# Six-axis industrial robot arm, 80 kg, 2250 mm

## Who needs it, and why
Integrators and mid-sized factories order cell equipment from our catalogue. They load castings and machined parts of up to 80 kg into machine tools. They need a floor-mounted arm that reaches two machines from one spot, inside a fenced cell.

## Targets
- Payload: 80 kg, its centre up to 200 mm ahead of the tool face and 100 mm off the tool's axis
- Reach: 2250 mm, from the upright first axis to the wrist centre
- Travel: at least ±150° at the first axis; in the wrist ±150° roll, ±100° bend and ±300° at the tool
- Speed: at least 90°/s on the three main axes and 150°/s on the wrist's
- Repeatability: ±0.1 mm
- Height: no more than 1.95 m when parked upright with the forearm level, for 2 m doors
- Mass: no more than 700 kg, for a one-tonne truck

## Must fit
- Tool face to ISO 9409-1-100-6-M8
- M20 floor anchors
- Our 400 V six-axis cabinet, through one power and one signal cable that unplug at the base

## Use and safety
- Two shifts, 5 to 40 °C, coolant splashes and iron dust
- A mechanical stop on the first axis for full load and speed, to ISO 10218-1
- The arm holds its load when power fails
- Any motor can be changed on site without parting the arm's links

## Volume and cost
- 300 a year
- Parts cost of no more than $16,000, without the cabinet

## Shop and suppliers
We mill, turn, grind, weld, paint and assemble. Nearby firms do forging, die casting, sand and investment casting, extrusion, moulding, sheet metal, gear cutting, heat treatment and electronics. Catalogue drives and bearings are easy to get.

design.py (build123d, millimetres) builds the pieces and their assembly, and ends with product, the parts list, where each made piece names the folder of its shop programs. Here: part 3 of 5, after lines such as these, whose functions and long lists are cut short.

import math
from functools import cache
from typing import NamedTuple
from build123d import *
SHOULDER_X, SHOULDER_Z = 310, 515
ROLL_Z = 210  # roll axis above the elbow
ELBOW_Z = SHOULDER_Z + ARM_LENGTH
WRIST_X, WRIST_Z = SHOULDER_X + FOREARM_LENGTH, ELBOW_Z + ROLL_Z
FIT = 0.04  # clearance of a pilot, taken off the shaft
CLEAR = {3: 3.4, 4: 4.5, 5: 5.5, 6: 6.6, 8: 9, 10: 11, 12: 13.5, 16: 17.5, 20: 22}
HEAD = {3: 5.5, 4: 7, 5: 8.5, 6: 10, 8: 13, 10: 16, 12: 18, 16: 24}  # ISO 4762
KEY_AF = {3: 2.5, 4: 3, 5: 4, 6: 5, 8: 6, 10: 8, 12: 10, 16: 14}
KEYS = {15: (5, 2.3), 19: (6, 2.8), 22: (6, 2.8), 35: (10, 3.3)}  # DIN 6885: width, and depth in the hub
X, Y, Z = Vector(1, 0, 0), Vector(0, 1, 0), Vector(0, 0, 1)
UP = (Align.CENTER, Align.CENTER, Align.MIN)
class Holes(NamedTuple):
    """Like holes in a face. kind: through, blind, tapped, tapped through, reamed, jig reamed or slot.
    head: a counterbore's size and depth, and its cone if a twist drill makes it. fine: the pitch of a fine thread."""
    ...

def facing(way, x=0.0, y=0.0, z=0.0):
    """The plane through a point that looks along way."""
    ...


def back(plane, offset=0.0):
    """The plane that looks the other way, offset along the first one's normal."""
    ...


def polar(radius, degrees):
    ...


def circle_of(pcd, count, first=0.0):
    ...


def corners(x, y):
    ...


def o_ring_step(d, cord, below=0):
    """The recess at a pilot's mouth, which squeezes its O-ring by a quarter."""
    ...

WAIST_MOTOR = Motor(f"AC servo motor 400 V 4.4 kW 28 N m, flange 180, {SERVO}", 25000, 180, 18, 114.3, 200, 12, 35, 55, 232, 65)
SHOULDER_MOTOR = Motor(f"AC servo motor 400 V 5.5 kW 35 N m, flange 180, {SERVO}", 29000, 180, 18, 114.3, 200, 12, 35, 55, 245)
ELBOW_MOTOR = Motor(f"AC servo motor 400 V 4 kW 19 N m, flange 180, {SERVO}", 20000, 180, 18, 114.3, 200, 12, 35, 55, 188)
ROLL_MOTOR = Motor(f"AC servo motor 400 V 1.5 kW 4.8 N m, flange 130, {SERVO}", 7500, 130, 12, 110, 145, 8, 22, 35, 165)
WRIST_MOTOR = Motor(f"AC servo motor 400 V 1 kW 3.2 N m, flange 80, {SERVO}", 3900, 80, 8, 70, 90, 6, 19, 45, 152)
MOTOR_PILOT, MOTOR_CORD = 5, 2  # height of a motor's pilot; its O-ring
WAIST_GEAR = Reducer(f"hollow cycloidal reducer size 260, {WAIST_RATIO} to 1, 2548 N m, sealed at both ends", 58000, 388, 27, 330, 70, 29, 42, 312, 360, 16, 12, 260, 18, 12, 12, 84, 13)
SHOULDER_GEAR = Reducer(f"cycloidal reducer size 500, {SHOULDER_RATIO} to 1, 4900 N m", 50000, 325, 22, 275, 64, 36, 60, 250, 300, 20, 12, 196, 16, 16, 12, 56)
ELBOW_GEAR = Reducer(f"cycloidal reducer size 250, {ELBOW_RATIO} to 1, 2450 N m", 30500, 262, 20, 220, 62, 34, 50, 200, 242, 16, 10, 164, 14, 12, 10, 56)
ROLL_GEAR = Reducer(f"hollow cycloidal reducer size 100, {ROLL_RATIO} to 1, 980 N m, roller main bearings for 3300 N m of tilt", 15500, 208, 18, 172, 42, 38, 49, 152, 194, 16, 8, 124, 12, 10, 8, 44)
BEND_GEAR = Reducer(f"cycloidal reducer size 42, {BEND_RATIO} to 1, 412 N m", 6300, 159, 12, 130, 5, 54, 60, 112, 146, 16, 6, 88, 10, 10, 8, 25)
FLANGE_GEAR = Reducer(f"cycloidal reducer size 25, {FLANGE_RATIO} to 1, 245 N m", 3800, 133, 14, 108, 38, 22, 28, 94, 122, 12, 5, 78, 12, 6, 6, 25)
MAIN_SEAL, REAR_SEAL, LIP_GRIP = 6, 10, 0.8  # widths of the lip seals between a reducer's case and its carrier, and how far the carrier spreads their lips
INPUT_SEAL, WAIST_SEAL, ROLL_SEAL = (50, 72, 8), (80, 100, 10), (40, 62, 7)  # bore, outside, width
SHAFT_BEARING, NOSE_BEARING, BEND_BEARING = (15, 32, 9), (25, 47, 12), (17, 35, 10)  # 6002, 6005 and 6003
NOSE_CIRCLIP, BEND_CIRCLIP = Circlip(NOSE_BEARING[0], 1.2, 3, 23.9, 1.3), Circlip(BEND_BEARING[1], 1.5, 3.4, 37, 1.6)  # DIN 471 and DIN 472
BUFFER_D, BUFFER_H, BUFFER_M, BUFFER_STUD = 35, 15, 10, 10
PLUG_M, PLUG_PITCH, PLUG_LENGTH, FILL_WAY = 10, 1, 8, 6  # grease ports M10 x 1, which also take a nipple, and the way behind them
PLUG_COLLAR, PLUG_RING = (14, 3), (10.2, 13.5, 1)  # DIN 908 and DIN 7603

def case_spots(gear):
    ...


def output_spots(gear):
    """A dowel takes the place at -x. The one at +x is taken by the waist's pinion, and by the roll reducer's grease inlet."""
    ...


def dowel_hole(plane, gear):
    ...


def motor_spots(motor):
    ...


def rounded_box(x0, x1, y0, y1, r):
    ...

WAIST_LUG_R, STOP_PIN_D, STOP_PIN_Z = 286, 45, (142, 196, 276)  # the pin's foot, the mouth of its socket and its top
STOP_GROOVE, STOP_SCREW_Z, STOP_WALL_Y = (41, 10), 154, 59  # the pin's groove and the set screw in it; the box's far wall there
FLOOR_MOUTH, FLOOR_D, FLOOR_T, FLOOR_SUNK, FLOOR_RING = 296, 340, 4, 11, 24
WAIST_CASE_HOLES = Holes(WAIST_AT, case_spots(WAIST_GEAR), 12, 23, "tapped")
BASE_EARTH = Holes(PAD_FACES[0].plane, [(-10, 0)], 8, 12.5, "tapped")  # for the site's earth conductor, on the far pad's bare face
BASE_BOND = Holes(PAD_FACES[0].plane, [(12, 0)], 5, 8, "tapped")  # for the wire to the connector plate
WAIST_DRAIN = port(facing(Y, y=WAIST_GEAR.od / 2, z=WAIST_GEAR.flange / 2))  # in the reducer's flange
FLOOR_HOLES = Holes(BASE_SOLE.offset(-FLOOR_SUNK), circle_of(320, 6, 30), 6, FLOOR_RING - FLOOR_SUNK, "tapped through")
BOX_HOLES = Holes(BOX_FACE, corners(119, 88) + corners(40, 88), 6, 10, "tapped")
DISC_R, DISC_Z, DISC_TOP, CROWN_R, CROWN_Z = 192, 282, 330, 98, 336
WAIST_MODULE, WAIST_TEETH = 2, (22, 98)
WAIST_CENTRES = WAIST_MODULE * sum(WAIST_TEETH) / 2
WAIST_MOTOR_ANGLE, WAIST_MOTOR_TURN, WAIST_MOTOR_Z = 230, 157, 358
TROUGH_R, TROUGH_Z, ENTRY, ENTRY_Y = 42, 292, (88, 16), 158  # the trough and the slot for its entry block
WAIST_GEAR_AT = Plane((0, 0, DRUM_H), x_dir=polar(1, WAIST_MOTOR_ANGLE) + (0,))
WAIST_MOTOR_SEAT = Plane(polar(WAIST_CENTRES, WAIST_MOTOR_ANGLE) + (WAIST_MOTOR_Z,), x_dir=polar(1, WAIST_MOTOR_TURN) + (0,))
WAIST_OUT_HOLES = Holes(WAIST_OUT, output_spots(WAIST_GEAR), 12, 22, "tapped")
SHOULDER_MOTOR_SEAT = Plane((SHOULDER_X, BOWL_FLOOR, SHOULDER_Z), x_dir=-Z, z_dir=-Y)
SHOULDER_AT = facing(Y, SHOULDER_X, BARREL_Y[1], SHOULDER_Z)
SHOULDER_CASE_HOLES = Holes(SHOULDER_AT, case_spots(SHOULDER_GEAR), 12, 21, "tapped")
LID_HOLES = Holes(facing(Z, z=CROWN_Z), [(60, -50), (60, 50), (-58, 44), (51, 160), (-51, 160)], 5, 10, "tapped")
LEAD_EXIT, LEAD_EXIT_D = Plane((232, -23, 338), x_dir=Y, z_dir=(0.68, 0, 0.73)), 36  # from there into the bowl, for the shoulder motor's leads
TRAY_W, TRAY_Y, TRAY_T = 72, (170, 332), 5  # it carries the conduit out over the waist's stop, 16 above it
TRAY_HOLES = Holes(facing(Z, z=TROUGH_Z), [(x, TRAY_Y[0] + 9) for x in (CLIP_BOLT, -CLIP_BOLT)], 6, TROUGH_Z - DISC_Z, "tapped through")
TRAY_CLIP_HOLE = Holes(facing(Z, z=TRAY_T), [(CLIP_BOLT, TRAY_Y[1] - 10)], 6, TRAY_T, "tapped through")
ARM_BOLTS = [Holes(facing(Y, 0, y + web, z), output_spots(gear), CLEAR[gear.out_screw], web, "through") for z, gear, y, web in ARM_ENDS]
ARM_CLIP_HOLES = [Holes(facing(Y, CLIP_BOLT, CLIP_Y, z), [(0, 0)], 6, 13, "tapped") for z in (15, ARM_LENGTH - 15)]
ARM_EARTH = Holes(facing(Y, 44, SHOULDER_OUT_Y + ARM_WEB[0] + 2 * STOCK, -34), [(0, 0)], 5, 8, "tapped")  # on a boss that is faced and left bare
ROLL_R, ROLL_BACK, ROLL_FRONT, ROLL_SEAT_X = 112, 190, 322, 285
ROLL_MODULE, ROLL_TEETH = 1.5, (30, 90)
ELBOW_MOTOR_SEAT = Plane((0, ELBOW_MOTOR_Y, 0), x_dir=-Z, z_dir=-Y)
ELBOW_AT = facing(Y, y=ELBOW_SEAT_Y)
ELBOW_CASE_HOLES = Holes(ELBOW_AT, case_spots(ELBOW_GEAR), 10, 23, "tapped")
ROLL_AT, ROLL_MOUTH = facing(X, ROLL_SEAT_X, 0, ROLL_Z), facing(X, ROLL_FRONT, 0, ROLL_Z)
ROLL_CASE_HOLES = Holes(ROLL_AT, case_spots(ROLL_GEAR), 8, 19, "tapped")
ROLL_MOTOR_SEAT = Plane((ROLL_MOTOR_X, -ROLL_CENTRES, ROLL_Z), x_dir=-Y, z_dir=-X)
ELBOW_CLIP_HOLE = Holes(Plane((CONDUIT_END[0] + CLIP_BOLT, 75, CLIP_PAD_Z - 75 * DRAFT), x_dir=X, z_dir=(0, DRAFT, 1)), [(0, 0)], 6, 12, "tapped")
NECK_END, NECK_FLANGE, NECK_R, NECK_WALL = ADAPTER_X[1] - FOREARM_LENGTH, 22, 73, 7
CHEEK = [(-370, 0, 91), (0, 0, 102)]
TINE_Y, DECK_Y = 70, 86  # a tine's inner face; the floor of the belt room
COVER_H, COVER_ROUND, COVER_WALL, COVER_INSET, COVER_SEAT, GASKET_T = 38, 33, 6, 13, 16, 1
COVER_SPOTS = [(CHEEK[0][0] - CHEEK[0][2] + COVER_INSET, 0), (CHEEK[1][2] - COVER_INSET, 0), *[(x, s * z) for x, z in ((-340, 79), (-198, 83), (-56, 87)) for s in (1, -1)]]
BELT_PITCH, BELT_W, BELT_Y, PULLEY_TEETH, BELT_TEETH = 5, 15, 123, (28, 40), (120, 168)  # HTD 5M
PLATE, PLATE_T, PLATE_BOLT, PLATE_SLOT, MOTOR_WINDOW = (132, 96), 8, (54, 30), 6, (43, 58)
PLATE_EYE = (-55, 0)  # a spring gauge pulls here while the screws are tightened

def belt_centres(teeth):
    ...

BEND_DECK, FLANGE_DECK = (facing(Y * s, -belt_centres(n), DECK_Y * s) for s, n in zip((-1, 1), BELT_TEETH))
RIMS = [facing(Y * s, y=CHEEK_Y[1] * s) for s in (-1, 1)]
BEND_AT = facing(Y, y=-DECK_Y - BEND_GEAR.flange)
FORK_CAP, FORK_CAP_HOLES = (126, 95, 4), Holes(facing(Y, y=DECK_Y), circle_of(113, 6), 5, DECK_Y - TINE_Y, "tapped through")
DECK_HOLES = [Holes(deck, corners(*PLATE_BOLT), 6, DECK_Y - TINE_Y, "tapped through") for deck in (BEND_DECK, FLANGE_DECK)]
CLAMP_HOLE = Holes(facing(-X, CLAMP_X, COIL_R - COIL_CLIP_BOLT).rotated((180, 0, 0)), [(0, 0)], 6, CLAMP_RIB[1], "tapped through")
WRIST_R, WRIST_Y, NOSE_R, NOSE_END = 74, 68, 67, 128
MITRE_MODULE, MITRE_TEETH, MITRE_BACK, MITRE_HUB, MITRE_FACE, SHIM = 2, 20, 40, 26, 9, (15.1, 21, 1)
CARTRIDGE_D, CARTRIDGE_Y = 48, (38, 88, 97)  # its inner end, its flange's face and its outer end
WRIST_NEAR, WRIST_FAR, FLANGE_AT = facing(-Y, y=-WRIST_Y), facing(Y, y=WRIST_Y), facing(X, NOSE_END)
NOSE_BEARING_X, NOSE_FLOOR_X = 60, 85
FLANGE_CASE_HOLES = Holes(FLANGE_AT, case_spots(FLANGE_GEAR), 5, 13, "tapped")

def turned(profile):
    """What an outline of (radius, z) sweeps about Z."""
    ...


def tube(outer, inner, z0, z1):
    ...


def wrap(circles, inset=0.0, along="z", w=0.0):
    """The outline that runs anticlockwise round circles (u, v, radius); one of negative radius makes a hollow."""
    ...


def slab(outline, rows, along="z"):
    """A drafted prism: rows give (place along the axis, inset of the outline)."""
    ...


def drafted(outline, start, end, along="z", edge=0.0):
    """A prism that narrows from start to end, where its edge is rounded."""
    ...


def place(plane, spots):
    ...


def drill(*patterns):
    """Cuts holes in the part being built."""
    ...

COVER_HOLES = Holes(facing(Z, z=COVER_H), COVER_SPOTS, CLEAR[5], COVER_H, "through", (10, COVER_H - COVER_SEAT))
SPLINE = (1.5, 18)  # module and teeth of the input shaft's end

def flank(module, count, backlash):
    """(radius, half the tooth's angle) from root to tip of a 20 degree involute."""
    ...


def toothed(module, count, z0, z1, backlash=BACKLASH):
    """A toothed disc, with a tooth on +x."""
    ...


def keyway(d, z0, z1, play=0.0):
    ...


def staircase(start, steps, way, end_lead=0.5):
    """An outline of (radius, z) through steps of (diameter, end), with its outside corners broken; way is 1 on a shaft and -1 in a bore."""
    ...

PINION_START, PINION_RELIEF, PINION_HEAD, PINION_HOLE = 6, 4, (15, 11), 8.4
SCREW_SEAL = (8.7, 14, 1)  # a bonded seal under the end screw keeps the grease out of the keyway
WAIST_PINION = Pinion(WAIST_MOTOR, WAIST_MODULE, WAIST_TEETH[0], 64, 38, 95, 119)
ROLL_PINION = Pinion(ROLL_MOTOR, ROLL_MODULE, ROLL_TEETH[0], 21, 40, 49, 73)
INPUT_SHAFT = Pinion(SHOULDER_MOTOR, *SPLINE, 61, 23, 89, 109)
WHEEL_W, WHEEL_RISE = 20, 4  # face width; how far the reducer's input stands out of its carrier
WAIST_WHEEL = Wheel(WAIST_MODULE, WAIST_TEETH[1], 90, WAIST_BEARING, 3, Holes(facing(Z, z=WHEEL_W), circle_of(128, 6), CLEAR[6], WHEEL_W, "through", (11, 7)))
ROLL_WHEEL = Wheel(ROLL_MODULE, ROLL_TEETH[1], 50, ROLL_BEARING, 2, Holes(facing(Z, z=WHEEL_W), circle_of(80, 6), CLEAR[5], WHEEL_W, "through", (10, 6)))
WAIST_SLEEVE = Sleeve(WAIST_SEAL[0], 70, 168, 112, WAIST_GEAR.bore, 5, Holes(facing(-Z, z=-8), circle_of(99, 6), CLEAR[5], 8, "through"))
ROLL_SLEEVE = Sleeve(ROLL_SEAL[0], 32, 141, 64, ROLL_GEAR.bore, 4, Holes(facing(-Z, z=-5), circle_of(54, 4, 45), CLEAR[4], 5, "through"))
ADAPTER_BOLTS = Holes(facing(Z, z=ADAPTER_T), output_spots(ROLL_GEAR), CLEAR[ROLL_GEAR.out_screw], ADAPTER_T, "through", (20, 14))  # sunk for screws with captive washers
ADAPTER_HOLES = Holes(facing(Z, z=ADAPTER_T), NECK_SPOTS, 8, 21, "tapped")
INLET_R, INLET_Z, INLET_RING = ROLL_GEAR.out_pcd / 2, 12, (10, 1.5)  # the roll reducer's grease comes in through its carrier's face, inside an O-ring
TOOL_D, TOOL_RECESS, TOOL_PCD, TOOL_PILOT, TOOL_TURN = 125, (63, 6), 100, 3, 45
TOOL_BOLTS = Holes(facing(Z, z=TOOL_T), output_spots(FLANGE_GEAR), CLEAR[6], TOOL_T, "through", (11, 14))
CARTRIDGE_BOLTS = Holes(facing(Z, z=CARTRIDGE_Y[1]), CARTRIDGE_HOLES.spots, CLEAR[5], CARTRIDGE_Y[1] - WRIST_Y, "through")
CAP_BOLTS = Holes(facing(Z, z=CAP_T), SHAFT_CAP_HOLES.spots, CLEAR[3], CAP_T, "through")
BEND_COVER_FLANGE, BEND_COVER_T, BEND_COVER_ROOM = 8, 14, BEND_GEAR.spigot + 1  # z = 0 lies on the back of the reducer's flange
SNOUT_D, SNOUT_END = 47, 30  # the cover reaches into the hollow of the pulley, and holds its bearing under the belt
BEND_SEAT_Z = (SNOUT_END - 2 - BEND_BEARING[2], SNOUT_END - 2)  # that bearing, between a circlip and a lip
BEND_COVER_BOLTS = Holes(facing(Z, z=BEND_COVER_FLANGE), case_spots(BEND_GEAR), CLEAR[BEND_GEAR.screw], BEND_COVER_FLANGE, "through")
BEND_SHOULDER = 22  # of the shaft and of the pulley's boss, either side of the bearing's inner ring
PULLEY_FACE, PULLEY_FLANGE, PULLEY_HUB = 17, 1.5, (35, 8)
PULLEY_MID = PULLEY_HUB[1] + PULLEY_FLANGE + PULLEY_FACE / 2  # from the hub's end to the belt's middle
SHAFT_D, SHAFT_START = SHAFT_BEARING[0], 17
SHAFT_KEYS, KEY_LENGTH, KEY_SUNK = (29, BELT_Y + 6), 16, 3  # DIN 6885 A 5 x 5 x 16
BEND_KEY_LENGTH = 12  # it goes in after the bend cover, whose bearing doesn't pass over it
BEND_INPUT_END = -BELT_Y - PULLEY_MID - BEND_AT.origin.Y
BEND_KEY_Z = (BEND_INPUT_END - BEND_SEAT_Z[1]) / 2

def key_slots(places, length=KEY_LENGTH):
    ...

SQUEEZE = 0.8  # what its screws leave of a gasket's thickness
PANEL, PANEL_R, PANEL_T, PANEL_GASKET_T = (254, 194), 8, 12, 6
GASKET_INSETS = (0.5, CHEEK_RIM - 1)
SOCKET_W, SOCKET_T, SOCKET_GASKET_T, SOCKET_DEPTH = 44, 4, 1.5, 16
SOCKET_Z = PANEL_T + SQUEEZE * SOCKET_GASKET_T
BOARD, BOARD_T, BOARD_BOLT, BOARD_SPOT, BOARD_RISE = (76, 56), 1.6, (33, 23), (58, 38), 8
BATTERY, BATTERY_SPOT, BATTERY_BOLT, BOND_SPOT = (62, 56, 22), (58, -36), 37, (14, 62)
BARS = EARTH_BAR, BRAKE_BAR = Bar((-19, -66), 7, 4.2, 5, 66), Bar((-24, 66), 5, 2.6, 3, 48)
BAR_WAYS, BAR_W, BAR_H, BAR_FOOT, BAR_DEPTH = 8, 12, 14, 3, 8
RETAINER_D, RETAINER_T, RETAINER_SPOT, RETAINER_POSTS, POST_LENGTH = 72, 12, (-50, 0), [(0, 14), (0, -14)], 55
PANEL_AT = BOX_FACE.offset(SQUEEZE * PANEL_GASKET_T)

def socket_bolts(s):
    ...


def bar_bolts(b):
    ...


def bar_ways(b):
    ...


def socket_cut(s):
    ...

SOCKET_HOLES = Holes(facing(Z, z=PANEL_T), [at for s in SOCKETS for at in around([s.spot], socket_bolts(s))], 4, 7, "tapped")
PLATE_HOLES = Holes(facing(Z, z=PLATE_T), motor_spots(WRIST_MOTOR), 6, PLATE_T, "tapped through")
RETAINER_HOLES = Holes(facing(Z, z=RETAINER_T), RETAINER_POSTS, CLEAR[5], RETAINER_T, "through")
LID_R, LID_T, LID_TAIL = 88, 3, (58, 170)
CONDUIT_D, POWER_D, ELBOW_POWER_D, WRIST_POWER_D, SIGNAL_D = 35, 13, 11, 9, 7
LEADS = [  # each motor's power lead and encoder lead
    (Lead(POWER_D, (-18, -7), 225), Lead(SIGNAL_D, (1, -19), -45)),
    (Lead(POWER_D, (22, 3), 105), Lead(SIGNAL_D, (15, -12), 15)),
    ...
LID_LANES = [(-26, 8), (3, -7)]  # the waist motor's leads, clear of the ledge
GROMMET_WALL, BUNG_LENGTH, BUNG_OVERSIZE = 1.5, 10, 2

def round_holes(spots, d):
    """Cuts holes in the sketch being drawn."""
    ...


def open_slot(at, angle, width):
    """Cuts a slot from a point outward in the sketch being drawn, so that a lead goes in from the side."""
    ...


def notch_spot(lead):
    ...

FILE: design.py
def make_cable_retainer():
    with BuildPart() as retainer:
        with BuildSketch():
            Circle(RETAINER_D / 2)
            for lead in sum(LEADS, ()):
                round_holes([notch_spot(lead)], lead.d)
                open_slot(notch_spot(lead), lead.notch, lead.d)
        extrude(amount=RETAINER_T)
        drill(RETAINER_HOLES)
    return retainer.part


def make_trough_lid():
    with BuildPart() as lid:
        with BuildSketch() as outline:
            Circle(LID_R)
            Rectangle(2 * LID_TAIL[0], LID_TAIL[1], align=(Align.CENTER, Align.MIN))
            with Locations(Pos(*polar(WAIST_CENTRES, WAIST_MOTOR_ANGLE)) * Rot(0, 0, WAIST_MOTOR_TURN)):
                RectangleRounded(184, 184, 18, mode=Mode.SUBTRACT)  # clears the motor's pad
            fillet(outline.vertices().group_by(Axis.Y)[-1], 6)
            round_holes(LID_HOLES.spots, CLEAR[5])
            for lead, at in zip(LEADS[0], LID_LANES):
                round_holes([at], lead.d + 2 * GROMMET_WALL)
        extrude(amount=LID_T)
    return lid.part


def make_harness_tray():
    with BuildPart() as tray:
        with BuildSketch():
            with Locations((0, sum(TRAY_Y) / 2)):
                RectangleRounded(TRAY_W, TRAY_Y[1] - TRAY_Y[0], 6)
            round_holes(TRAY_HOLES.spots, CLEAR[TRAY_HOLES.d])
        extrude(amount=TRAY_T)
        drill(TRAY_CLIP_HOLE)
    return tray.part


def make_motor_plate():
    with BuildPart() as plate:
        with BuildSketch():
            RectangleRounded(*PLATE, 10)
            Circle(WRIST_MOTOR.pilot / 2 + 0.25, mode=Mode.SUBTRACT)
            with Locations(*corners(*PLATE_BOLT)):  # slots to tension the belt
                SlotCenterToCenter(PLATE_SLOT, CLEAR[6], mode=Mode.SUBTRACT)
            round_holes([PLATE_EYE], 6)
        extrude(amount=PLATE_T)
        drill(PLATE_HOLES)
    return plate.part


def make_fork_cap():
    outside, inside, thickness = FORK_CAP
    with BuildPart() as cap:
        with BuildSketch():
            Circle(outside / 2)
            Circle(inside / 2, mode=Mode.SUBTRACT)
            round_holes(FORK_CAP_HOLES.spots, CLEAR[FORK_CAP_HOLES.d])
        extrude(amount=thickness)
    return cap.part


def make_cover_gasket():
    with BuildPart() as gasket:
        with BuildSketch():
            add(Face(wrap(CHEEK, GASKET_INSETS[0]), [wrap(CHEEK, GASKET_INSETS[1])]))
            round_holes(COVER_SPOTS, CLEAR[5])
        extrude(amount=GASKET_T)
    return gasket.part


def make_battery_board():
    with BuildPart() as board:
        with BuildSketch():
            Rectangle(*BOARD)
            round_holes(corners(*BOARD_BOLT), 3.2)
        extrude(amount=BOARD_T)
    return board.part


# ================================================================== bought parts
class Plug(NamedTuple):
    """A keyed round plug: its thread and pitch, its nut, its length outside the socket, and the cable that an angled one takes from the side."""
    name: str
    sold_as: str
    grams: int
    thread: int
    pitch: float
    nut: float
    length: float
    cable: float = 0


POWER_PLUG = Plug("Power plug", "keyed angled power plug M40, 8 poles, 630 V 70 A", 240, 40, 1.5, 48, 30, POWER_D)
ROLL_PLUG = Plug("Roll power plug", "keyed angled power plug M23, 8 poles, 630 V 30 A", 90, 23, 1, 30, 20, WRIST_POWER_D)
STRAIGHT_PLUG = Plug("Straight plug", "keyed straight power plug M17, 7 poles, 630 V 14 A", 35, 17, 1, 19, 18)
SIGNAL_PLUG = Plug("Encoder plug", "keyed angled signal plug M17, 12 poles", 45, 17, 1, 21, 18, SIGNAL_D)
SMALL_PLUG = Plug("Straight encoder plug", "keyed straight signal plug M12, 12 poles", 18, 12, 1, 15, 18)
PLUG_DEPTH = 7


def sockets(m):
    """The power and encoder sockets of a motor: each one's face and plug."""
    if m.frame == 180:
        return [(facing(X, 90, 0, 128 - m.length), POWER_PLUG), (Plane(Rot(0, 0, m.nose) * facing(X, 112, 0, 44 - m.length).location), SIGNAL_PLUG)]
    if m.frame == 130:
        return [(facing(X, 68, 42, 24 - m.length), ROLL_PLUG), (facing(-X, -68, 0, 24 - m.length), SMALL_PLUG)]
    return [(facing(-X, -8, y, z - m.length), plug) for y, z, plug in ((46.5, 52, STRAIGHT_PLUG), (45, 22, SMALL_PLUG))]


def motor_inside(m):
    """(outside, bore, z0, z1) of what the housing holds."""
    f, long = m.frame, m.length
    return {"stator": [(0.78 * f, 0.5 * f, -0.52 * long, -m.flange - 8)], "bearings": [(1.7 * m.shaft, m.shaft + 0.06, z - 10, z) for z in (-3, -0.54 * long)],
            "brake": [(0.7 * f, m.shaft + 0.5, -0.77 * long, -0.63 * long)], "encoder": [(0.34 * f, m.shaft / 2 + 0.5, -0.96 * long, -0.86 * long)]}


def make_motor_part(m, part):
    with BuildPart() as piece:
        add([tube(*ring) for ring in motor_inside(m)[part]])
    return piece.part


def make_motor_housing(m):
    f, long = m.frame, m.length
    with BuildPart() as housing:
        with BuildSketch():
            RectangleRounded(f, f, f / 14)
            round_holes(motor_spots(m), CLEAR[m.screw])
        extrude(amount=-m.flange)
        Cylinder((m.pilot - FIT) / 2, MOTOR_PILOT, align=UP)
        with BuildSketch(Plane.XY.offset(-m.flange)):  # stator frame, fluted for the screws
            RectangleRounded(f - 6, f - 6, f / 4.5 if f == 180 else f / 14)
            round_holes(motor_spots(m), 1.7 * HEAD[m.screw] if f == 180 else HEAD[m.screw] + 2)
            with PolarLocations(m.pcd / 2 + f / 4, 4, 45):
                Rectangle(f / 2, HEAD[m.screw] + 1, mode=Mode.SUBTRACT)
            if f == 180:
                with PolarLocations(f / 2, 4):
                    RectangleRounded(12, 44, 4, mode=Mode.SUBTRACT)
        extrude(amount=-(long - m.flange - (108 if f == 180 else 8)))
        if f == 180:  # brake drum, end plate and encoder cap
            add(turned([(0, 108 - long), (83, 108 - long), (83, 74 - long), (81.5, 73 - long), (83, 72 - long), (83, 52 - long), (85, 52 - long), (85, 37 - long), (82, 34 - long),
                        (49, 34 - long), (48, 22 - long), (38, 21 - long), (36, 3 - long), (33, -long), (0, -long)]))
            add(Rot(0, 0, m.nose) * slab([(55, 0, 36), (104, -8, 8), (104, 8, 8)], [(55 - long, 0), (32 - long, 0)]))
            drill(Holes(facing(-Z, z=34 - long), circle_of(140, 6, 30), 9, 4, "blind"))
        else:
            add(drafted(rounded_box(12 - f / 2, f / 2 - 12, 12 - f / 2, f / 2 - 12, f / 6), 9 - long, -long, edge=3))
        if f == 130:  # the end cap's seam
            with BuildSketch(Plane.XY.offset(46 - long)):
                Rectangle(f, f)
                RectangleRounded(f - 8, f - 8, f / 14, mode=Mode.SUBTRACT)
            extrude(amount=1, mode=Mode.SUBTRACT)
        for face, plug in sockets(m):
            add(face * tube(plug.nut + 2, 0, -10 if m is ROLL_MOTOR else -24, 0))
            add(face * tube(plug.thread, 0, -PLUG_DEPTH - 2, 1), mode=Mode.SUBTRACT)
        rooms = [tube(d, 0, z0, z1) for rings in motor_inside(m).values() for d, _, z0, z1 in rings]
        add([*rooms, tube(m.shaft + 1, 0, -0.87 * long, MOTOR_PILOT + 1)], mode=Mode.SUBTRACT)
    return housing.part


def shaft_key(d, z0, z1):
    width, depth = KEYS[d]
    return slab([(0, z0 + width / 2, width / 2 - 0.02), (0, z1 - width / 2, width / 2 - 0.02)], [(0, 0), (d / 2 + depth - 0.3, 0)], "x")


def rotor_thread(m):
    return Holes(facing(Z, z=m.reach), [(0, 0)], 8, 24, "tapped")


def make_motor_rotor(m):
    (_, bore, z0, z1), = motor_inside(m)["stator"]
    with BuildPart() as rotor:
        r = m.shaft / 2
        add(turned([(0, -0.95 * m.length), (r / 2, -0.95 * m.length), (r / 2, -0.8 * m.length), (r, -0.8 * m.length), (r, z0 + 2), (bore / 2 - 0.8, z0 + 2),
                    (bore / 2 - 0.8, z1 - 2), (r, z1 - 2), (r, m.reach - 0.8), (r - 0.8, m.reach), (0, m.reach)]))
        add(shaft_key(m.shaft, 10, m.reach - 5))
        if m is not WRIST_MOTOR:
            drill(rotor_thread(m))
    return rotor.part


def spout(p):
    """Where a plug's cable leaves it, looking along the cable."""
    return facing(X, p.nut / 2 + 6, 0, p.length - p.cable / 2 - 3) if p.cable else facing(Z, z=p.length)


def make_plug(p):
    r = p.nut / 2
    with BuildPart() as plug:
        add(turned([(0, -PLUG_DEPTH), (p.thread / 2, -PLUG_DEPTH), (p.thread / 2, 0), (r, 0), (r, p.length - 1), (r - 1, p.length), (0, p.length)]))
        if p.cable:
            add(spout(p) * tube(p.cable + 3, 0, -r - 6, 0))
    return plug.part


def gear_inside(g):
    """Radii of the carrier's plates and the pin ring; where the rear plate ends and the output plate starts."""
    start = g.skirt - g.spigot
    return g.out_pcd / 2 + 0.85 * g.out_screw + 1, 0.46 * g.body, start + 0.2 * (g.out - start) + 3, g.out - 1.6 * g.out_screw - 8 - MAIN_SEAL


def make_reducer_case(g):
    (_, ring, rear, front), r = gear_inside(g), (g.body - FIT) / 2
    seat = ring + 1.5
    with BuildPart() as case:
        add(turned([(seat, front), (ring, front), (ring, rear), (seat, rear), (seat, -g.spigot), (r - 1, -g.spigot), (r, 1 - g.spigot), (r, 0), (g.od / 2, 0), (g.od / 2, g.flange), (r, g.flange), (r, g.top - 1), (r - 1, g.top), (seat, g.top)]))
        drill(Holes(facing(Z, z=g.flange), case_spots(g), CLEAR[g.screw], g.flange, "through"))
        if g is WAIST_GEAR:  # the drain, and its gallery from just above the lower seal
            wall, floor = (seat + r) / 2, REAR_SEAL + 2.5 - g.spigot
            drill(WAIST_DRAIN, WAIST_DRAIN._replace(d=4, depth=g.od / 2 - wall, kind="blind"))
            add([Pos(0, wall) * tube(5, 0, floor - 3, g.flange / 2 + 3), facing(Y, z=floor) * tube(4, 0, ring, wall)], mode=Mode.SUBTRACT)
    return case.part


def make_reducer_bearings(g):
    plate, ring, rear, front = gear_inside(g)
    with BuildPart() as bearings:
        add([tube(2 * ring + 3, 2 * plate + 0.06, *ends) for ends in ((3.03 + g.skirt - g.spigot, rear), (front, g.top - MAIN_SEAL - 0.53))])  # angular contact, back to back
    return bearings.part


def make_reducer_seal(g):
    """The lip seal at the output, and one at the rear where that doesn't lie in a grease room."""
    plate, ring, _, _ = gear_inside(g)
    size = plate + ring - 2 * LIP_GRIP, 2 * ring + 3
    with BuildPart() as seal:
        add(facing(-Z, z=g.top) * make_lip_seal((*size, MAIN_SEAL)))
        if g.skirt:
            add(facing(Z, z=-g.spigot) * make_lip_seal((*size, REAR_SEAL)))
    return seal.part


def input_room(g):
    return g.bore + (19 if g in (WAIST_GEAR, ROLL_GEAR) else 10 if g in (SHOULDER_GEAR, ELBOW_GEAR) else 0.4)


def make_reducer_discs(g):
    _, ring, rear, front = gear_inside(g)
    thick, lobes = (front - rear - 1.1) / 2, 39
    with BuildPart() as discs:
        for k in (0, 1):  # half a turn apart
            with BuildSketch(Plane.XY.offset(rear + 0.05 + k * (thick + 1))):
                with Locations((1 - 2 * k, 0)):
                    Circle(ring - 1.5)
                    round_holes(circle_of(2 * ring, lobes, 180 * k), ring / 11)
                round_holes(circle_of(g.out_pcd, g.out_count), g.out_screw + 6)
                Circle(input_room(g) / 2, mode=Mode.SUBTRACT)
            extrude(amount=thick)
    return discs.part


def carrier_holes(g):
    face, rear = facing(Z, z=g.out), facing(-Z, z=-g.spigot)
    if g in (WAIST_GEAR, BEND_GEAR):  # bolted through, from the rear
        holes = [Holes(rear, output_spots(g), CLEAR[g.out_screw], g.spigot + g.out, "through", (HEAD[g.out_screw] + 1, g.out_screw + 1) if g is BEND_GEAR else ())]
    else:
        holes = [Holes(face, output_spots(g), g.out_screw, 1.5 * g.out_screw + 4, "tapped through")]
    if g is WAIST_GEAR:
        holes.append(Holes(rear, WAIST_SLEEVE.holes.spots, WAIST_SLEEVE.screw, 10, "tapped through"))
    if g is ROLL_GEAR:
        holes.append(Holes(face, ROLL_SLEEVE.holes.spots, ROLL_SLEEVE.screw, 9, "tapped through"))
    return holes


def input_end(g):
    """The face of a hollow reducer's input, on which its wheel lies."""
    return facing(Z, z=g.out + WHEEL_RISE) if g is WAIST_GEAR else facing(-Z, z=-g.spigot - WHEEL_RISE)


def input_holes(g, w):
    return Holes(input_end(g), w.holes.spots, 6 if g is WAIST_GEAR else 5, 14, "tapped through")


def input_head(w):
    return 2 * w.holes.spots[0][0] + 14


def make_reducer_carrier(g):
    plate, ring, rear, front = gear_inside(g)
    r = (g.carrier - FIT) / 2
    with BuildPart() as carrier:
        add([tube(2 * plate, 0, -g.spigot, rear), turned([(0, front), (plate, front), (plate, g.top + 0.5), (r, g.top + 0.5), (r, g.out - 0.6), (r - 0.6, g.out), (0, g.out)])])
        add([tube(plate + ring, 0, *ends) for ends in ((-g.spigot, 3 + g.skirt - g.spigot), (g.top - MAIN_SEAL - 0.5, g.top + 0.5))])  # the bearings' shoulders, on which the seals run
        with BuildSketch(Plane.XY.offset(rear)):  # posts
            with Locations(*circle_of(g.out_pcd, g.out_count)[g is ROLL_GEAR:]):
                Circle(g.out_screw / 2 + 2)
        extrude(amount=front - rear)
        add(tube(g.bore + 0.4 * (g not in (WAIST_GEAR, ROLL_GEAR)), 0, -g.spigot, g.out), mode=Mode.SUBTRACT)
        for gear, w in ((WAIST_GEAR, WAIST_WHEEL), (ROLL_GEAR, ROLL_WHEEL)):
            if g is gear:
                add([input_end(g) * tube(input_room(g), 0, 13 - g.spigot - g.out - WHEEL_RISE, 0), input_end(g) * tube(input_head(w) + 1, 0, -17, 0)], mode=Mode.SUBTRACT)
        drill(*carrier_holes(g), dowel_hole(facing(Z, z=g.out), g)._replace(depth=g.dowel))
        if g is ROLL_GEAR:  # the grease inlet, which opens among the discs
            drill(Holes(facing(Z, z=g.out), [(INLET_R, 0)], FILL_WAY, g.out - front, "through", o_ring_step(*INLET_RING)[:2]))
    return carrier.part


def make_hollow_input(g, w):
    start, r = 14 - g.spigot - g.out - WHEEL_RISE, input_room(g) / 2 - 0.3
    with BuildPart() as hollow:
        add(input_end(g) * turned([(g.bore / 2, start), (r, start), (r, -16), (input_head(w) / 2, -16), (input_head(w) / 2, 0), ((w.bore - FIT) / 2, 0), ((w.bore - FIT) / 2, 5), (g.bore / 2, 5)]))
        drill(input_holes(g, w))
    return hollow.part


def make_splined_input(g, seat):
    """The first stage of a large reducer, which takes the input shaft's teeth; z counts from the motor's seat, and the reducer's flange is at seat."""
    _, _, rear, front = gear_inside(g)
    with BuildPart() as stage:
        add(tube(input_room(g) - 0.4, 0, seat + rear + 0.05, seat + front - 0.05))
        add([tube(INPUT_SEAL[0] + 2, 0, 0, INPUT_SHAFT.start + 1), tube(SPLINE[0] * (SPLINE[1] - 1.6), 0, 0, INPUT_SHAFT.end), tube(32, 0, INPUT_SHAFT.end, seat + front)], mode=Mode.SUBTRACT)
        add(scale(toothed(*SPLINE, 0, 2 * INPUT_SHAFT.end, 0), 1.005, about=(0, 0, 0), mode=Mode.PRIVATE), mode=Mode.SUBTRACT)
    return stage.part


def make_bend_input():
    (shoulder, seat), end = (-z for z in BEND_SEAT_Z), BEND_INPUT_END
    steps = [(SHAFT_D, seat + 0.2), (BEND_BEARING[0], shoulder), (BEND_SHOULDER, -BEND_COVER_T), (BEND_GEAR.bore, BEND_GEAR.top)]
    with BuildPart() as shaft:
        add(turned([(0, end), *staircase(end, steps, 1), (0, BEND_GEAR.top)]))
        key_slots([BEND_KEY_Z], BEND_KEY_LENGTH)
    return shaft.part


def make_flange_input():
    with BuildPart() as shaft:  # z counts from the wrist centre
        add([tube(FLANGE_GEAR.bore, 0, MITRE_BACK + SHIM[2], NOSE_END + FLANGE_GEAR.top), tube(30, 0, NOSE_BEARING_X + NOSE_BEARING[2], NOSE_END - FLANGE_GEAR.spigot - 1)])
        add(tube(SHAFT_D, 0, SHAFT_START, MITRE_BACK + SHIM[2]))
        add(tube(NOSE_CIRCLIP.d + 1, NOSE_CIRCLIP.groove, NOSE_BEARING_X - NOSE_CIRCLIP.slot, NOSE_BEARING_X), mode=Mode.SUBTRACT)
        key_slots(SHAFT_KEYS[:1])
    return shaft.part


MITRE_SCREW = Holes(Plane((0, MITRE_HUB / 2, MITRE_BACK - 8), x_dir=X, z_dir=Y), [(0, 0)], 4, (MITRE_HUB - SHAFT_D) / 2, "tapped through")


def make_mitre_gear():
    """The cones' apex is the origin."""
    cone, s = MITRE_MODULE * MITRE_TEETH / math.sqrt(2), math.sqrt(0.5)
    side = flank(MITRE_MODULE, MITRE_TEETH / s, 0.2)
    side = [(side[0][0] - 0.5, side[0][1]), *side[1:]]
    heel = [Vector(r * math.cos(a) * s, r * math.sin(a), (2 * cone - r * math.cos(a)) * s) for r, a in side + [(r, -a) for r, a in side[::-1]]]
    toe, root = 1 - MITRE_FACE / cone, cone - 1.25 * MITRE_MODULE
    r, z = root * s, (2 * cone - root) * s
    with BuildPart() as gear:
        add(turned([(0, z * toe), (r * toe, z * toe), (r + 0.2, z + 0.24), (r - 3, z + 3.4), (MITRE_HUB / 2, z + 3.4), (MITRE_HUB / 2, MITRE_BACK), (0, MITRE_BACK)]))
        with PolarLocations(0, MITRE_TEETH):
            add(Solid.make_loft([Wire.make_polygon([p * k for p in heel]) for k in (toe + 0.01, 1)], ruled=True))
        add([tube(SHAFT_D + 0.04, 0, 0, MITRE_BACK), keyway(SHAFT_D, 0, MITRE_BACK)], mode=Mode.SUBTRACT)
        drill(MITRE_SCREW)
    return gear.part


BELT_LAND, BELT_BACK = 0.572, 1.168  # HTD 5M, from the pitch line


def pulley_screw(d):
    return Holes(Plane((0, PULLEY_HUB[0] / 2, PULLEY_HUB[1] / 2), x_dir=X, z_dir=Y), [(0, 0)], 5, (PULLEY_HUB[0] - d) / 2, "tapped through")


def make_pulley(teeth, d, both_flanges):
    r = teeth * BELT_PITCH / math.tau - BELT_LAND
    start = PULLEY_HUB[1] + PULLEY_FLANGE
    with BuildPart() as pulley:
        with BuildSketch(Plane.XY.offset(start)):
            Circle(r)
            with PolarLocations(r, teeth):
                SlotOverall(4.4, 3.25, mode=Mode.SUBTRACT)
        extrude(amount=PULLEY_FACE)
        add([tube(PULLEY_HUB[0], 0, 0, start), tube(2 * r + 4.4, 0, start + PULLEY_FACE, start + PULLEY_FACE + PULLEY_FLANGE)])
        if both_flanges:
            add(tube(2 * r + 4.4, 0, PULLEY_HUB[1], start))
        add([tube(d + 0.04, 0, 0, 2 * PULLEY_MID), keyway(d, 0, 2 * PULLEY_MID)], mode=Mode.SUBTRACT)
        drill(pulley_screw(d))
    return pulley.part


def make_bend_pulley():
    """A driven pulley that is hollowed out for the bend cover's snout."""
    origin = -BEND_INPUT_END
    floor, boss = origin - SNOUT_END - 1, origin - BEND_SEAT_Z[1]
    with BuildPart() as pulley:
        add(make_pulley(PULLEY_TEETH[1], SHAFT_D, False))
        add([tube(SNOUT_D + 3, BEND_SHOULDER, floor, origin), tube(SNOUT_D, 0, boss, origin)], mode=Mode.SUBTRACT)
    return pulley.part


def make_belt(teeth):
    """The large pulley turns about the origin and the small one lies toward -x."""
    small, large = (n * BELT_PITCH / math.tau for n in PULLEY_TEETH)
    loop = [(-belt_centres(teeth), 0, small), (0, 0, large)]
    with BuildPart() as belt:
        with BuildSketch():
            add(Face(wrap(loop, -BELT_BACK), [wrap(loop, BELT_LAND)]))
        extrude(amount=BELT_W / 2, both=True)
    return belt.part


def make_bearing_ring(size, outer):
    d, od, width = size
    lip, ball = d + round(0.32 * (od - d), 1), 0.1 * (od - d)
    with BuildPart() as ring:
        add(turned([((lip + 0.4) / 2, 0), (od / 2 - 0.3, 0), (od / 2, 0.3), (od / 2, width - 0.3), (od / 2 - 0.3, width), ((lip + 0.4) / 2, width)]) if outer else tube(lip, d, 0, width))
        with Locations((0, 0, width / 2)):
            Torus(lip / 2, ball + 0.1 * outer, mode=Mode.SUBTRACT if outer else Mode.ADD)
    return ring.part


def make_lip_seal(size):
    """The open side, toward the grease, is +z."""
    d, od, w = size
    shell = [(0.93, 0), (1, 0.1), (1, 0.9), (0.93, 1), (0.76, 1), (0.72, 0.95), (0.72, 0.28)]
    lip = [(0.3, 0.28), (0.25, 0.42), (0.3, 0.56), (0.3, 0.76), (0.36, 0.8), (0.36, 0.88), (0.3, 0.95), (0.23, 0.95), (0, 0.72), (0.205, 0.28), (0.22, 0)]
    return turned([(d / 2 + a * (od - d) / 2, b * w) for a, b in shell] + [(d / 2 + a * w, b * w) for a, b in lip])


def make_circlip(c):
    """As it sits in its groove, with its gap toward -y."""
    free_edge = c.groove + math.copysign(2 * c.width, c.d - c.groove)
    with BuildPart() as ring:
        with BuildSketch():
            Circle(max(c.groove, free_edge) / 2)
            Circle(min(c.groove, free_edge) / 2, mode=Mode.SUBTRACT)
            Rectangle(c.width, c.d, align=(Align.CENTER, Align.MAX), mode=Mode.SUBTRACT)
            round_holes([polar((c.groove + free_edge) / 4, a) for a in (-104, -76)], c.width / 2)
        extrude(amount=c.thickness)
    return ring.part


def make_o_ring(d, cord):
    with BuildPart() as ring:
        Torus((d + cord) / 2, cord / 2)
    return ring.part


def hexagon(af, z0, z1):
    return Solid.extrude(Face(Wire.make_polygon([(*p, z0) for p in circle_of(af / math.cos(math.pi / 6), 6)])), (0, 0, z1 - z0))


@cache
def make_cap_screw(m, length):
    tip, r = min(0.12 * m, 0.6), HEAD[m] / 2
    with BuildPart() as screw:
        add(turned([(0, -length), (m / 2 - tip, -length), (m / 2, tip - length), (m / 2, 0), (r, 0), (r, 0.9 * m), (r - 0.09 * m, m), (0, m)]))
        add(hexagon(KEY_AF[m], 0.45 * m, m), mode=Mode.SUBTRACT)
    return screw.part


CAPTIVE_WASHERS = {8: (16, 1.6), 10: (18, 2)}  # outside and thickness, by thread; DIN 6900
WASHER_SCREWS = {"Neck screw": 23, "Adapter screw": 35}  # the screws that have one, and their grams


def make_washer_screw(m, length):
    """A cap screw with a captive washer, which spreads its load on the aluminium."""
    d, thickness = CAPTIVE_WASHERS[m]
    with BuildPart() as screw:
        add([Pos(0, 0, thickness) * make_cap_screw(m, length), tube(d, 0, 0, thickness)])
    return screw.part


def make_set_screw(m, length):
    with BuildPart() as screw:
        add(turned([(0, -length), (0.39 * m, -length), (m / 2, 0.12 * m - length), (m / 2, 0), (0, 0)]))
        add(hexagon(m / 2, -0.39 * length, 0), mode=Mode.SUBTRACT)
    return screw.part


def make_collar_plug():
    (d, height), r = PLUG_COLLAR, PLUG_M / 2
    with BuildPart() as plug:
        add(turned([(0, -PLUG_LENGTH), (r - 0.6, -PLUG_LENGTH), (r, 0.6 - PLUG_LENGTH), (r, 0), (d / 2, 0), (d / 2, height - 0.5), (d / 2 - 0.5, height), (0, height)]))
        add(hexagon(r, height - 5, height), mode=Mode.SUBTRACT)
    return plug.part


def make_dowel(d):
    return turned([(0, 0), (0.4 * d, 0), (d / 2, 0.1 * d), (d / 2, 1.9 * d), (0.4 * d, 2 * d), (0, 2 * d)])


def make_key(length):
    with BuildPart() as key:
        with BuildSketch():
            SlotOverall(length - 0.04, KEYS[SHAFT_D][0] - 0.02, rotation=90)
        extrude(amount=KEYS[SHAFT_D][0])
    return key.part

def make_buffer():
    r = BUFFER_D / 2
    return turned([(0, -BUFFER_STUD), (BUFFER_M / 2, -BUFFER_STUD), (BUFFER_M / 2, 0), (r, 0), (r, BUFFER_H - 2), (r - 2, BUFFER_H), (0, BUFFER_H)])


POST_STUD = 6


def make_standoff(m, af, length):
    with BuildPart() as post:
        add([hexagon(af, 0, length), tube(m, 0, -POST_STUD, 0)])
        add(tube(m, 0, length - 2 * m, length), mode=Mode.SUBTRACT)
    return post.part


def make_retainer_band():
    with BuildPart() as band:
        add(tube(RETAINER_D + 5, RETAINER_D, 0, RETAINER_T))
        add(facing(X, 0, RETAINER_D / 2 + 6, RETAINER_T / 2) * tube(10, 0, -12, 12))  # the worm's housing
    return band.part


CLIP_WALL = 3
CLIP_R = CONDUIT_D / 2 + CLIP_WALL
TROUGH_AXIS, TRAY_AXIS = TROUGH_Z + TRAY_T + CONDUIT_D / 2 + 0.5, TROUGH_Z + TRAY_T + CLIP_R  # the conduit's height in the entry block, and in the clip at the tray's end


def make_harness_clip(d, bolt):
    """A rubber-lined P-clip; what it holds runs along y, and the screw stands at the origin."""
    r = d / 2 + CLIP_WALL
    with BuildPart() as clip:
        with BuildSketch(Plane.XZ):
            with Locations((-bolt, r)):
                Circle(r)
            with Locations((-bolt, 0)):
                Rectangle(bolt + 7.5, 2, align=(Align.MIN, Align.MIN))
            round_holes([(-bolt, r)], d + 0.4)
        extrude(amount=7.5, both=True)
        add(tube(6.4, 0, 0, 2), mode=Mode.SUBTRACT)
    return clip.part


def make_panel_socket(s):
    columns, rows, pitch = s.pins
    with BuildPart() as socket:
        with BuildSketch():
            RectangleRounded(SOCKET_W, s.span + 11, 4)
            round_holes(socket_bolts(s), CLEAR[4])
        extrude(amount=SOCKET_T)
        with BuildSketch():
            RectangleRounded(43, s.span - 10, 5)
        extrude(amount=28)
        with BuildSketch(Plane.XY.offset(12)):
            RectangleRounded(35, s.span - 18, 2)
        extrude(amount=16, mode=Mode.SUBTRACT)
        with BuildSketch(Plane.XY.offset(12)):  # pins
            with GridLocations(pitch, pitch, columns, rows):
                Circle(pitch / 6)
        extrude(amount=10)
        with BuildSketch():  # the insert's terminals
            RectangleRounded(34, s.span - 19, 3)
        extrude(amount=-SOCKET_DEPTH)
    return socket.part


def make_socket_gasket(s):
    with BuildPart() as gasket:
        with BuildSketch():
            RectangleRounded(SOCKET_W, s.span + 11, 4)
            RectangleRounded(*socket_cut(s), 3, mode=Mode.SUBTRACT)
            round_holes(socket_bolts(s), CLEAR[4])
        extrude(amount=SOCKET_GASKET_T)
    return gasket.part


TERMINAL_T, TERMINAL_END, TERMINAL_R = 1, -20, 3


def make_ring_terminal():
    """Its barrel lies toward -x."""
    with BuildPart() as terminal:
        with BuildSketch():
            Circle(5)
            Rectangle(10, 4, align=(Align.MAX, Align.CENTER))
            round_holes([(0, 0)], 5.3)
        extrude(amount=TERMINAL_T)
        add(facing(X, z=TERMINAL_R + 0.2) * tube(2 * TERMINAL_R, 4, TERMINAL_END, -8))
    return terminal.part


def make_terminal_bar(b):
    """The wires are pushed in from +z."""
    with BuildPart() as bar:
        with BuildSketch():
            RectangleRounded(b.span + 2 * b.screw + 1, BAR_W, 2)
            round_holes(bar_bolts(b), CLEAR[b.screw])
        extrude(amount=BAR_FOOT)
        Box(BAR_WAYS * b.pitch - 1, BAR_W, BAR_H, align=UP)
        drill(Holes(facing(Z, z=BAR_H), bar_ways(b), b.bore, BAR_DEPTH, "blind"))
    return bar.part


def make_battery_pack():
    length, width, height = BATTERY
    with BuildPart() as pack:
        with BuildSketch():
            RectangleRounded(2 * BATTERY_BOLT + 9, width / 2, 3)
            round_holes([(-BATTERY_BOLT, 0), (BATTERY_BOLT, 0)], CLEAR[3])
        extrude(amount=3)
        add(drafted(rounded_box(-length / 2, length / 2, -width / 2, width / 2, 6), 0, height, edge=2))
    return pack.part


def make_grommet(d):
    r, lip = d / 2 + GROMMET_WALL, d / 2 + 2 * GROMMET_WALL
    return turned([(d / 2, -2), (r, -2), (lip, 0), (r, 0), (r, LID_T), (lip, LID_T), (lip, LID_T + 2), (d / 2, LID_T + 2)])


def make_bung(hole, lanes):
    """A split rubber bung for several leads; it is oversize, as its hole is left as cast."""
    with BuildPart() as bung:
        with BuildSketch():
            Circle((hole + BUNG_OVERSIZE) / 2)
            for lane, d in lanes:
                round_holes([lane], d)
        extrude(amount=BUNG_LENGTH)
    return bung.part


def make_trough_grommet():
    # A foam block 62 high in the trough's slot, drawn as the lid squeezes it to 44
    with BuildPart() as block:
        with BuildSketch(Plane.XZ):
            Rectangle(ENTRY[0], CROWN_Z - TROUGH_Z + 0.3, align=(Align.CENTER, Align.MIN))
            round_holes([(0, TROUGH_AXIS - TROUGH_Z)], CONDUIT_D)
        extrude(amount=ENTRY[1] / 2, both=True)
    return block.part


def make_washer(bore, d, thickness):
    return tube(d, bore, 0, thickness)


# ================================================================== where things stand
HOME, ARM_AT, HOUSING_AT, WRIST_AT = Pos(), Pos(SHOULDER_X, 0, SHOULDER_Z), Pos(SHOULDER_X, 0, ELBOW_Z), Pos(WRIST_X, 0, WRIST_Z)
FLIP = Rot(180, 0, 0)
M1, M2 = back(WAIST_MOTOR_SEAT).location, back(SHOULDER_MOTOR_SEAT).location  # the motors
M3, M4 = (HOUSING_AT * back(seat).location for seat in (ELBOW_MOTOR_SEAT, ROLL_MOTOR_SEAT))
M5, M6 = (WRIST_AT * deck.location for deck in (BEND_DECK, FLANGE_DECK))
G1, G2 = WAIST_GEAR_AT.location, SHOULDER_AT.location  # the reducers
G3, G4 = (HOUSING_AT * seat.location for seat in (ELBOW_AT, ROLL_AT))
G5, G6 = (WRIST_AT * seat.location for seat in (BEND_AT, FLANGE_AT))
WAIST_ROTOR = M1 * Rot(0, 0, WAIST_MOTOR_TURN - WAIST_MOTOR_ANGLE + 180 / WAIST_TEETH[0])  # a gap faces the wheel's tooth
ROLL_ROTOR = M4 * Rot(0, 0, 180 / ROLL_TEETH[0])
WAIST_WHEEL_AT, ROLL_WHEEL_AT = G1 * input_end(WAIST_GEAR).location, G4 * input_end(ROLL_GEAR).location
WAIST_SLEEVE_AT, ADAPTER_AT = G1 * Pos(0, 0, -WAIST_GEAR.spigot), G4 * Pos(0, 0, ROLL_GEAR.out)
BEND_CARRIER, TOOL_CARRIER = G5 * Rot(0, 0, 180), G6 * Rot(0, 0, TOOL_TURN)
TOOL_AT = TOOL_CARRIER * Pos(0, 0, FLANGE_GEAR.out)
CROSS_AT, NOSE_AT = WRIST_AT * facing(Y).location, WRIST_AT * facing(X).location * Rot(0, 0, 180 / MITRE_TEETH)  # the mitre pair
DRIVING_PULLEYS = [m * Pos(0, 0, BELT_Y - DECK_Y - PULLEY_MID) for m in (M5, M6)]
DRIVEN_PULLEYS = [WRIST_AT * facing(-Y * s, y=(BELT_Y + PULLEY_MID) * s).location for s in (-1, 1)]
COVERS = [WRIST_AT * rim.offset(SQUEEZE * GASKET_T).location for rim in RIMS]
BEND_COVER_AT, SHAFT_CAP_AT, FLOOR_AT = G5 * FLIP, CROSS_AT * Pos(0, 0, CARTRIDGE_Y[2]), FLOOR_HOLES.plane.location
BOARD_AT, BATTERY_AT, EARTH_BAR_AT, BRAKE_BAR_AT, POSTS_AT = (PANEL_AT.location * Pos(*spot) * FLIP for spot in (BOARD_SPOT, BATTERY_SPOT, EARTH_BAR.spot, BRAKE_BAR.spot, RETAINER_SPOT))
RETAINER_AT = PANEL_AT.location * Pos(*RETAINER_SPOT, -POST_LENGTH - RETAINER_T)
EARTHS = [ARM_AT * ARM_EARTH.plane.location, PANEL_AT.location * Pos(*BOND_SPOT, PANEL_T) * Rot(0, 0, -90), place(BASE_BOND.plane, BASE_BOND.spots)[0] * Rot(0, 0, 90)]
TRAY_AT, STOP_PIN_AT = TRAY_HOLES.plane.location, Pos(-WAIST_LUG_R, 0, STOP_PIN_Z[0])
EXIT_BUNG_AT, ROLL_BUNG_AT = LEAD_EXIT.offset(48).location, HOUSING_AT * facing(X, ROLL_BACK - BUNG_LENGTH, 0, ROLL_Z).location
CLIPS = [*[ARM_AT * holes.plane.location for holes in ARM_CLIP_HOLES], TRAY_AT * place(TRAY_CLIP_HOLE.plane, TRAY_CLIP_HOLE.spots)[0], HOUSING_AT * ELBOW_CLIP_HOLE.plane.location]
COIL_CLIP_AT = WRIST_AT * CLAMP_HOLE.plane.location
EARTH_WASHERS = [*[at * Pos(0, 0, TERMINAL_T) for at in EARTHS], *[EARTH_BAR_AT * Pos(*s, BAR_FOOT) for s in bar_bolts(EARTH_BAR)]]
WASHER, WIDE_WASHER, BASE_WASHER = (5.3, 10, 1), (5.3, 15, 1.2), (8.4, 16, 1.6)
PLATE_WASHER = (6.4, 12, 1.6)  # ISO 7089, 300 HV; it bridges a motor plate's slot
BIG_MOTORS = [(M1, WAIST_MOTOR), (M2, SHOULDER_MOTOR), (M3, ELBOW_MOTOR)]
MOTORS = [*BIG_MOTORS, (M4, ROLL_MOTOR), (M5, WRIST_MOTOR), (M6, WRIST_MOTOR)]
SCREW_SEALS = [at * Pos(0, 0, p.end - PINION_HEAD[1]) for at, p in ((M1, WAIST_PINION), (M2, INPUT_SHAFT), (M3, INPUT_SHAFT), (M4, ROLL_PINION))]
END_SCREWS = [at * Pos(0, 0, SCREW_SEAL[2]) for at in SCREW_SEALS]
SPOUT_TURNS = [(0, 0), (81, 45), (0, 65), (-90, 0), (0, 0), (0, 0)]  # of each motor's power and encoder plug
PLUGS = [[(at * face.location * Rot(0, 0, turn), plug) for (face, plug), turn in zip(sockets(m), turns)] for (at, m), turns in zip(MOTORS, SPOUT_TURNS)]


def over(frame, holes, rise=0.0):
    """The places rise above some holes; in a counterbore, its floor."""
    return [frame * at * Pos(0, 0, rise - (holes.head[1] if holes.head else 0)) for at in place(holes.plane, holes.spots)]


def on_spots(frame, spots, z=0.0):
    return [frame * Pos(*s, z) for s in spots]


def motor_seats(at, m):
    return on_spots(at * FLIP, motor_spots(m), m.flange)


def set_in(frame, holes, length):
    """The place of a set screw whose tip is on the shaft."""
    return over(frame, holes, length - holes.depth)


# The drives' screws are tightened with a torque wrench, and all but the earth screws are set with threadlocker, which is not drawn
SCREWS = {  # thread, length and places; ISO 4762, class 12.9
    "Waist case screw": (12, 45, over(HOME, WAIST_CASE_HOLES, WAIST_GEAR.flange)),
    "Waist output screw": (12, 130, over(HOME, WAIST_OUT_HOLES, WAIST_GEAR.spigot + WAIST_GEAR.out)),
    "Waist wheel screw": (6, 25, over(WAIST_WHEEL_AT, WAIST_WHEEL.holes)),
    "Waist sleeve screw": (5, 16, over(WAIST_SLEEVE_AT, WAIST_SLEEVE.holes)),
    "Waist pinion screw": (8, 70, END_SCREWS[:1]),
    "Main motor screw": (12, 35, [s for at, m in BIG_MOTORS for s in motor_seats(at, m)]),
    "Input shaft screw": (8, 60, END_SCREWS[1:3]),
    "Shoulder case screw": (12, 40, over(HOME, SHOULDER_CASE_HOLES, SHOULDER_GEAR.flange)),
    "Shoulder output screw": (16, 45, over(ARM_AT, ARM_BOLTS[0])),
    "Elbow case screw": (10, 40, over(HOUSING_AT, ELBOW_CASE_HOLES, ELBOW_GEAR.flange)),
    "Elbow output screw": (12, 40, over(ARM_AT, ARM_BOLTS[1])),
    "Roll case screw": (8, 35, over(HOUSING_AT, ROLL_CASE_HOLES, ROLL_GEAR.flange)),
    "Roll motor screw": (8, 25, motor_seats(M4, ROLL_MOTOR)),
    "Roll pinion screw": (8, 45, END_SCREWS[3:]),
    "Roll wheel screw": (5, 25, over(ROLL_WHEEL_AT, ROLL_WHEEL.holes)),
    "Roll sleeve screw": (4, 12, over(ADAPTER_AT * FLIP, ROLL_SLEEVE.holes)),
    "Adapter screw": (10, 35, over(ADAPTER_AT, ADAPTER_BOLTS)),
    "Neck screw": (8, 40, over(ADAPTER_AT, ADAPTER_HOLES, NECK_FLANGE)),
    "Bend case screw": (6, 35, over(BEND_COVER_AT, BEND_COVER_BOLTS)),
    "Bend output screw": (10, 75, over(BEND_CARRIER, carrier_holes(BEND_GEAR)[0])),
    "Flange case screw": (5, 25, over(WRIST_AT, FLANGE_CASE_HOLES, FLANGE_GEAR.flange)),
    "Tool flange screw": (6, 25, over(TOOL_AT, TOOL_BOLTS)),
    "Cartridge screw": (5, 30, over(CROSS_AT, CARTRIDGE_BOLTS)),
    "Fork cap screw": (5, 16, over(WRIST_AT, FORK_CAP_HOLES, FORK_CAP[2])),
    "Shaft cap screw": (3, 12, over(SHAFT_CAP_AT, CAP_BOLTS)),
    "Motor plate screw": (6, 25, [s for holes in DECK_HOLES for s in over(WRIST_AT, holes, PLATE_T + PLATE_WASHER[2])]),
    "Wrist motor screw": (6, 16, [s for at in (M5, M6) for s in motor_seats(at, WRIST_MOTOR)]),
    "Cover screw": (5, 25, [s for at in COVERS for s in over(at, COVER_HOLES)]),
    "Floor plate screw": (6, 16, over(HOME, FLOOR_HOLES, FLOOR_T)),
    "Retainer screw": (5, 20, on_spots(POSTS_AT, RETAINER_POSTS, POST_LENGTH + RETAINER_T + WIDE_WASHER[2])),
    "Connector plate screw": (6, 25, on_spots(PANEL_AT.location, BOX_HOLES.spots, PANEL_T)),
    "Socket screw": (4, 10, over(PANEL_AT.location, SOCKET_HOLES, SOCKET_Z - PANEL_T + SOCKET_T)),
    "Board screw": (3, 6, on_spots(BOARD_AT, corners(*BOARD_BOLT), BOARD_RISE + BOARD_T)),
    "Battery screw": (3, 8, on_spots(BATTERY_AT, [(-BATTERY_BOLT, 0), (BATTERY_BOLT, 0)], 3)),
    "Earth screw": (5, 8, [at * Pos(0, 0, WASHER[2]) for at in EARTH_WASHERS[:3]]),
    "Earth bar screw": (5, 10, [at * Pos(0, 0, WASHER[2]) for at in EARTH_WASHERS[3:]]),
    "Brake terminal screw": (3, 8, on_spots(BRAKE_BAR_AT, bar_bolts(BRAKE_BAR), BAR_FOOT)),
    "Base earth screw": (8, 12, over(HOME, BASE_EARTH, BASE_WASHER[2])),
    "Lid screw": (5, 10, over(HOME, LID_HOLES, LID_T)),
    "Clip screw": (6, 12, [at * Pos(0, 0, 2) for at in (*CLIPS[:2], CLIPS[3], COIL_CLIP_AT)]),
    "Tray screw": (6, 16, over(HOME, TRAY_HOLES, TRAY_T)),
    "Tray clip screw": (6, 8, [CLIPS[2] * Pos(0, 0, 2)]),
}
SET_SCREWS = {  # ISO 4026
    "Stop pin screw": (8, 16, [facing(Y, -WAIST_LUG_R, STOP_GROOVE[0] / 2 + 16, STOP_SCREW_Z).location]),
    "Mitre set screw": (4, 5, [s for at in (CROSS_AT, NOSE_AT) for s in set_in(at, MITRE_SCREW, 5)]),
    "Motor pulley set screw": (5, 8, [s for at in DRIVING_PULLEYS for s in set_in(at, pulley_screw(WRIST_MOTOR.shaft), 8)]),
    "Driven pulley set screw": (5, 10, [s for at in DRIVEN_PULLEYS for s in set_in(at, pulley_screw(SHAFT_D), 10)]),
}
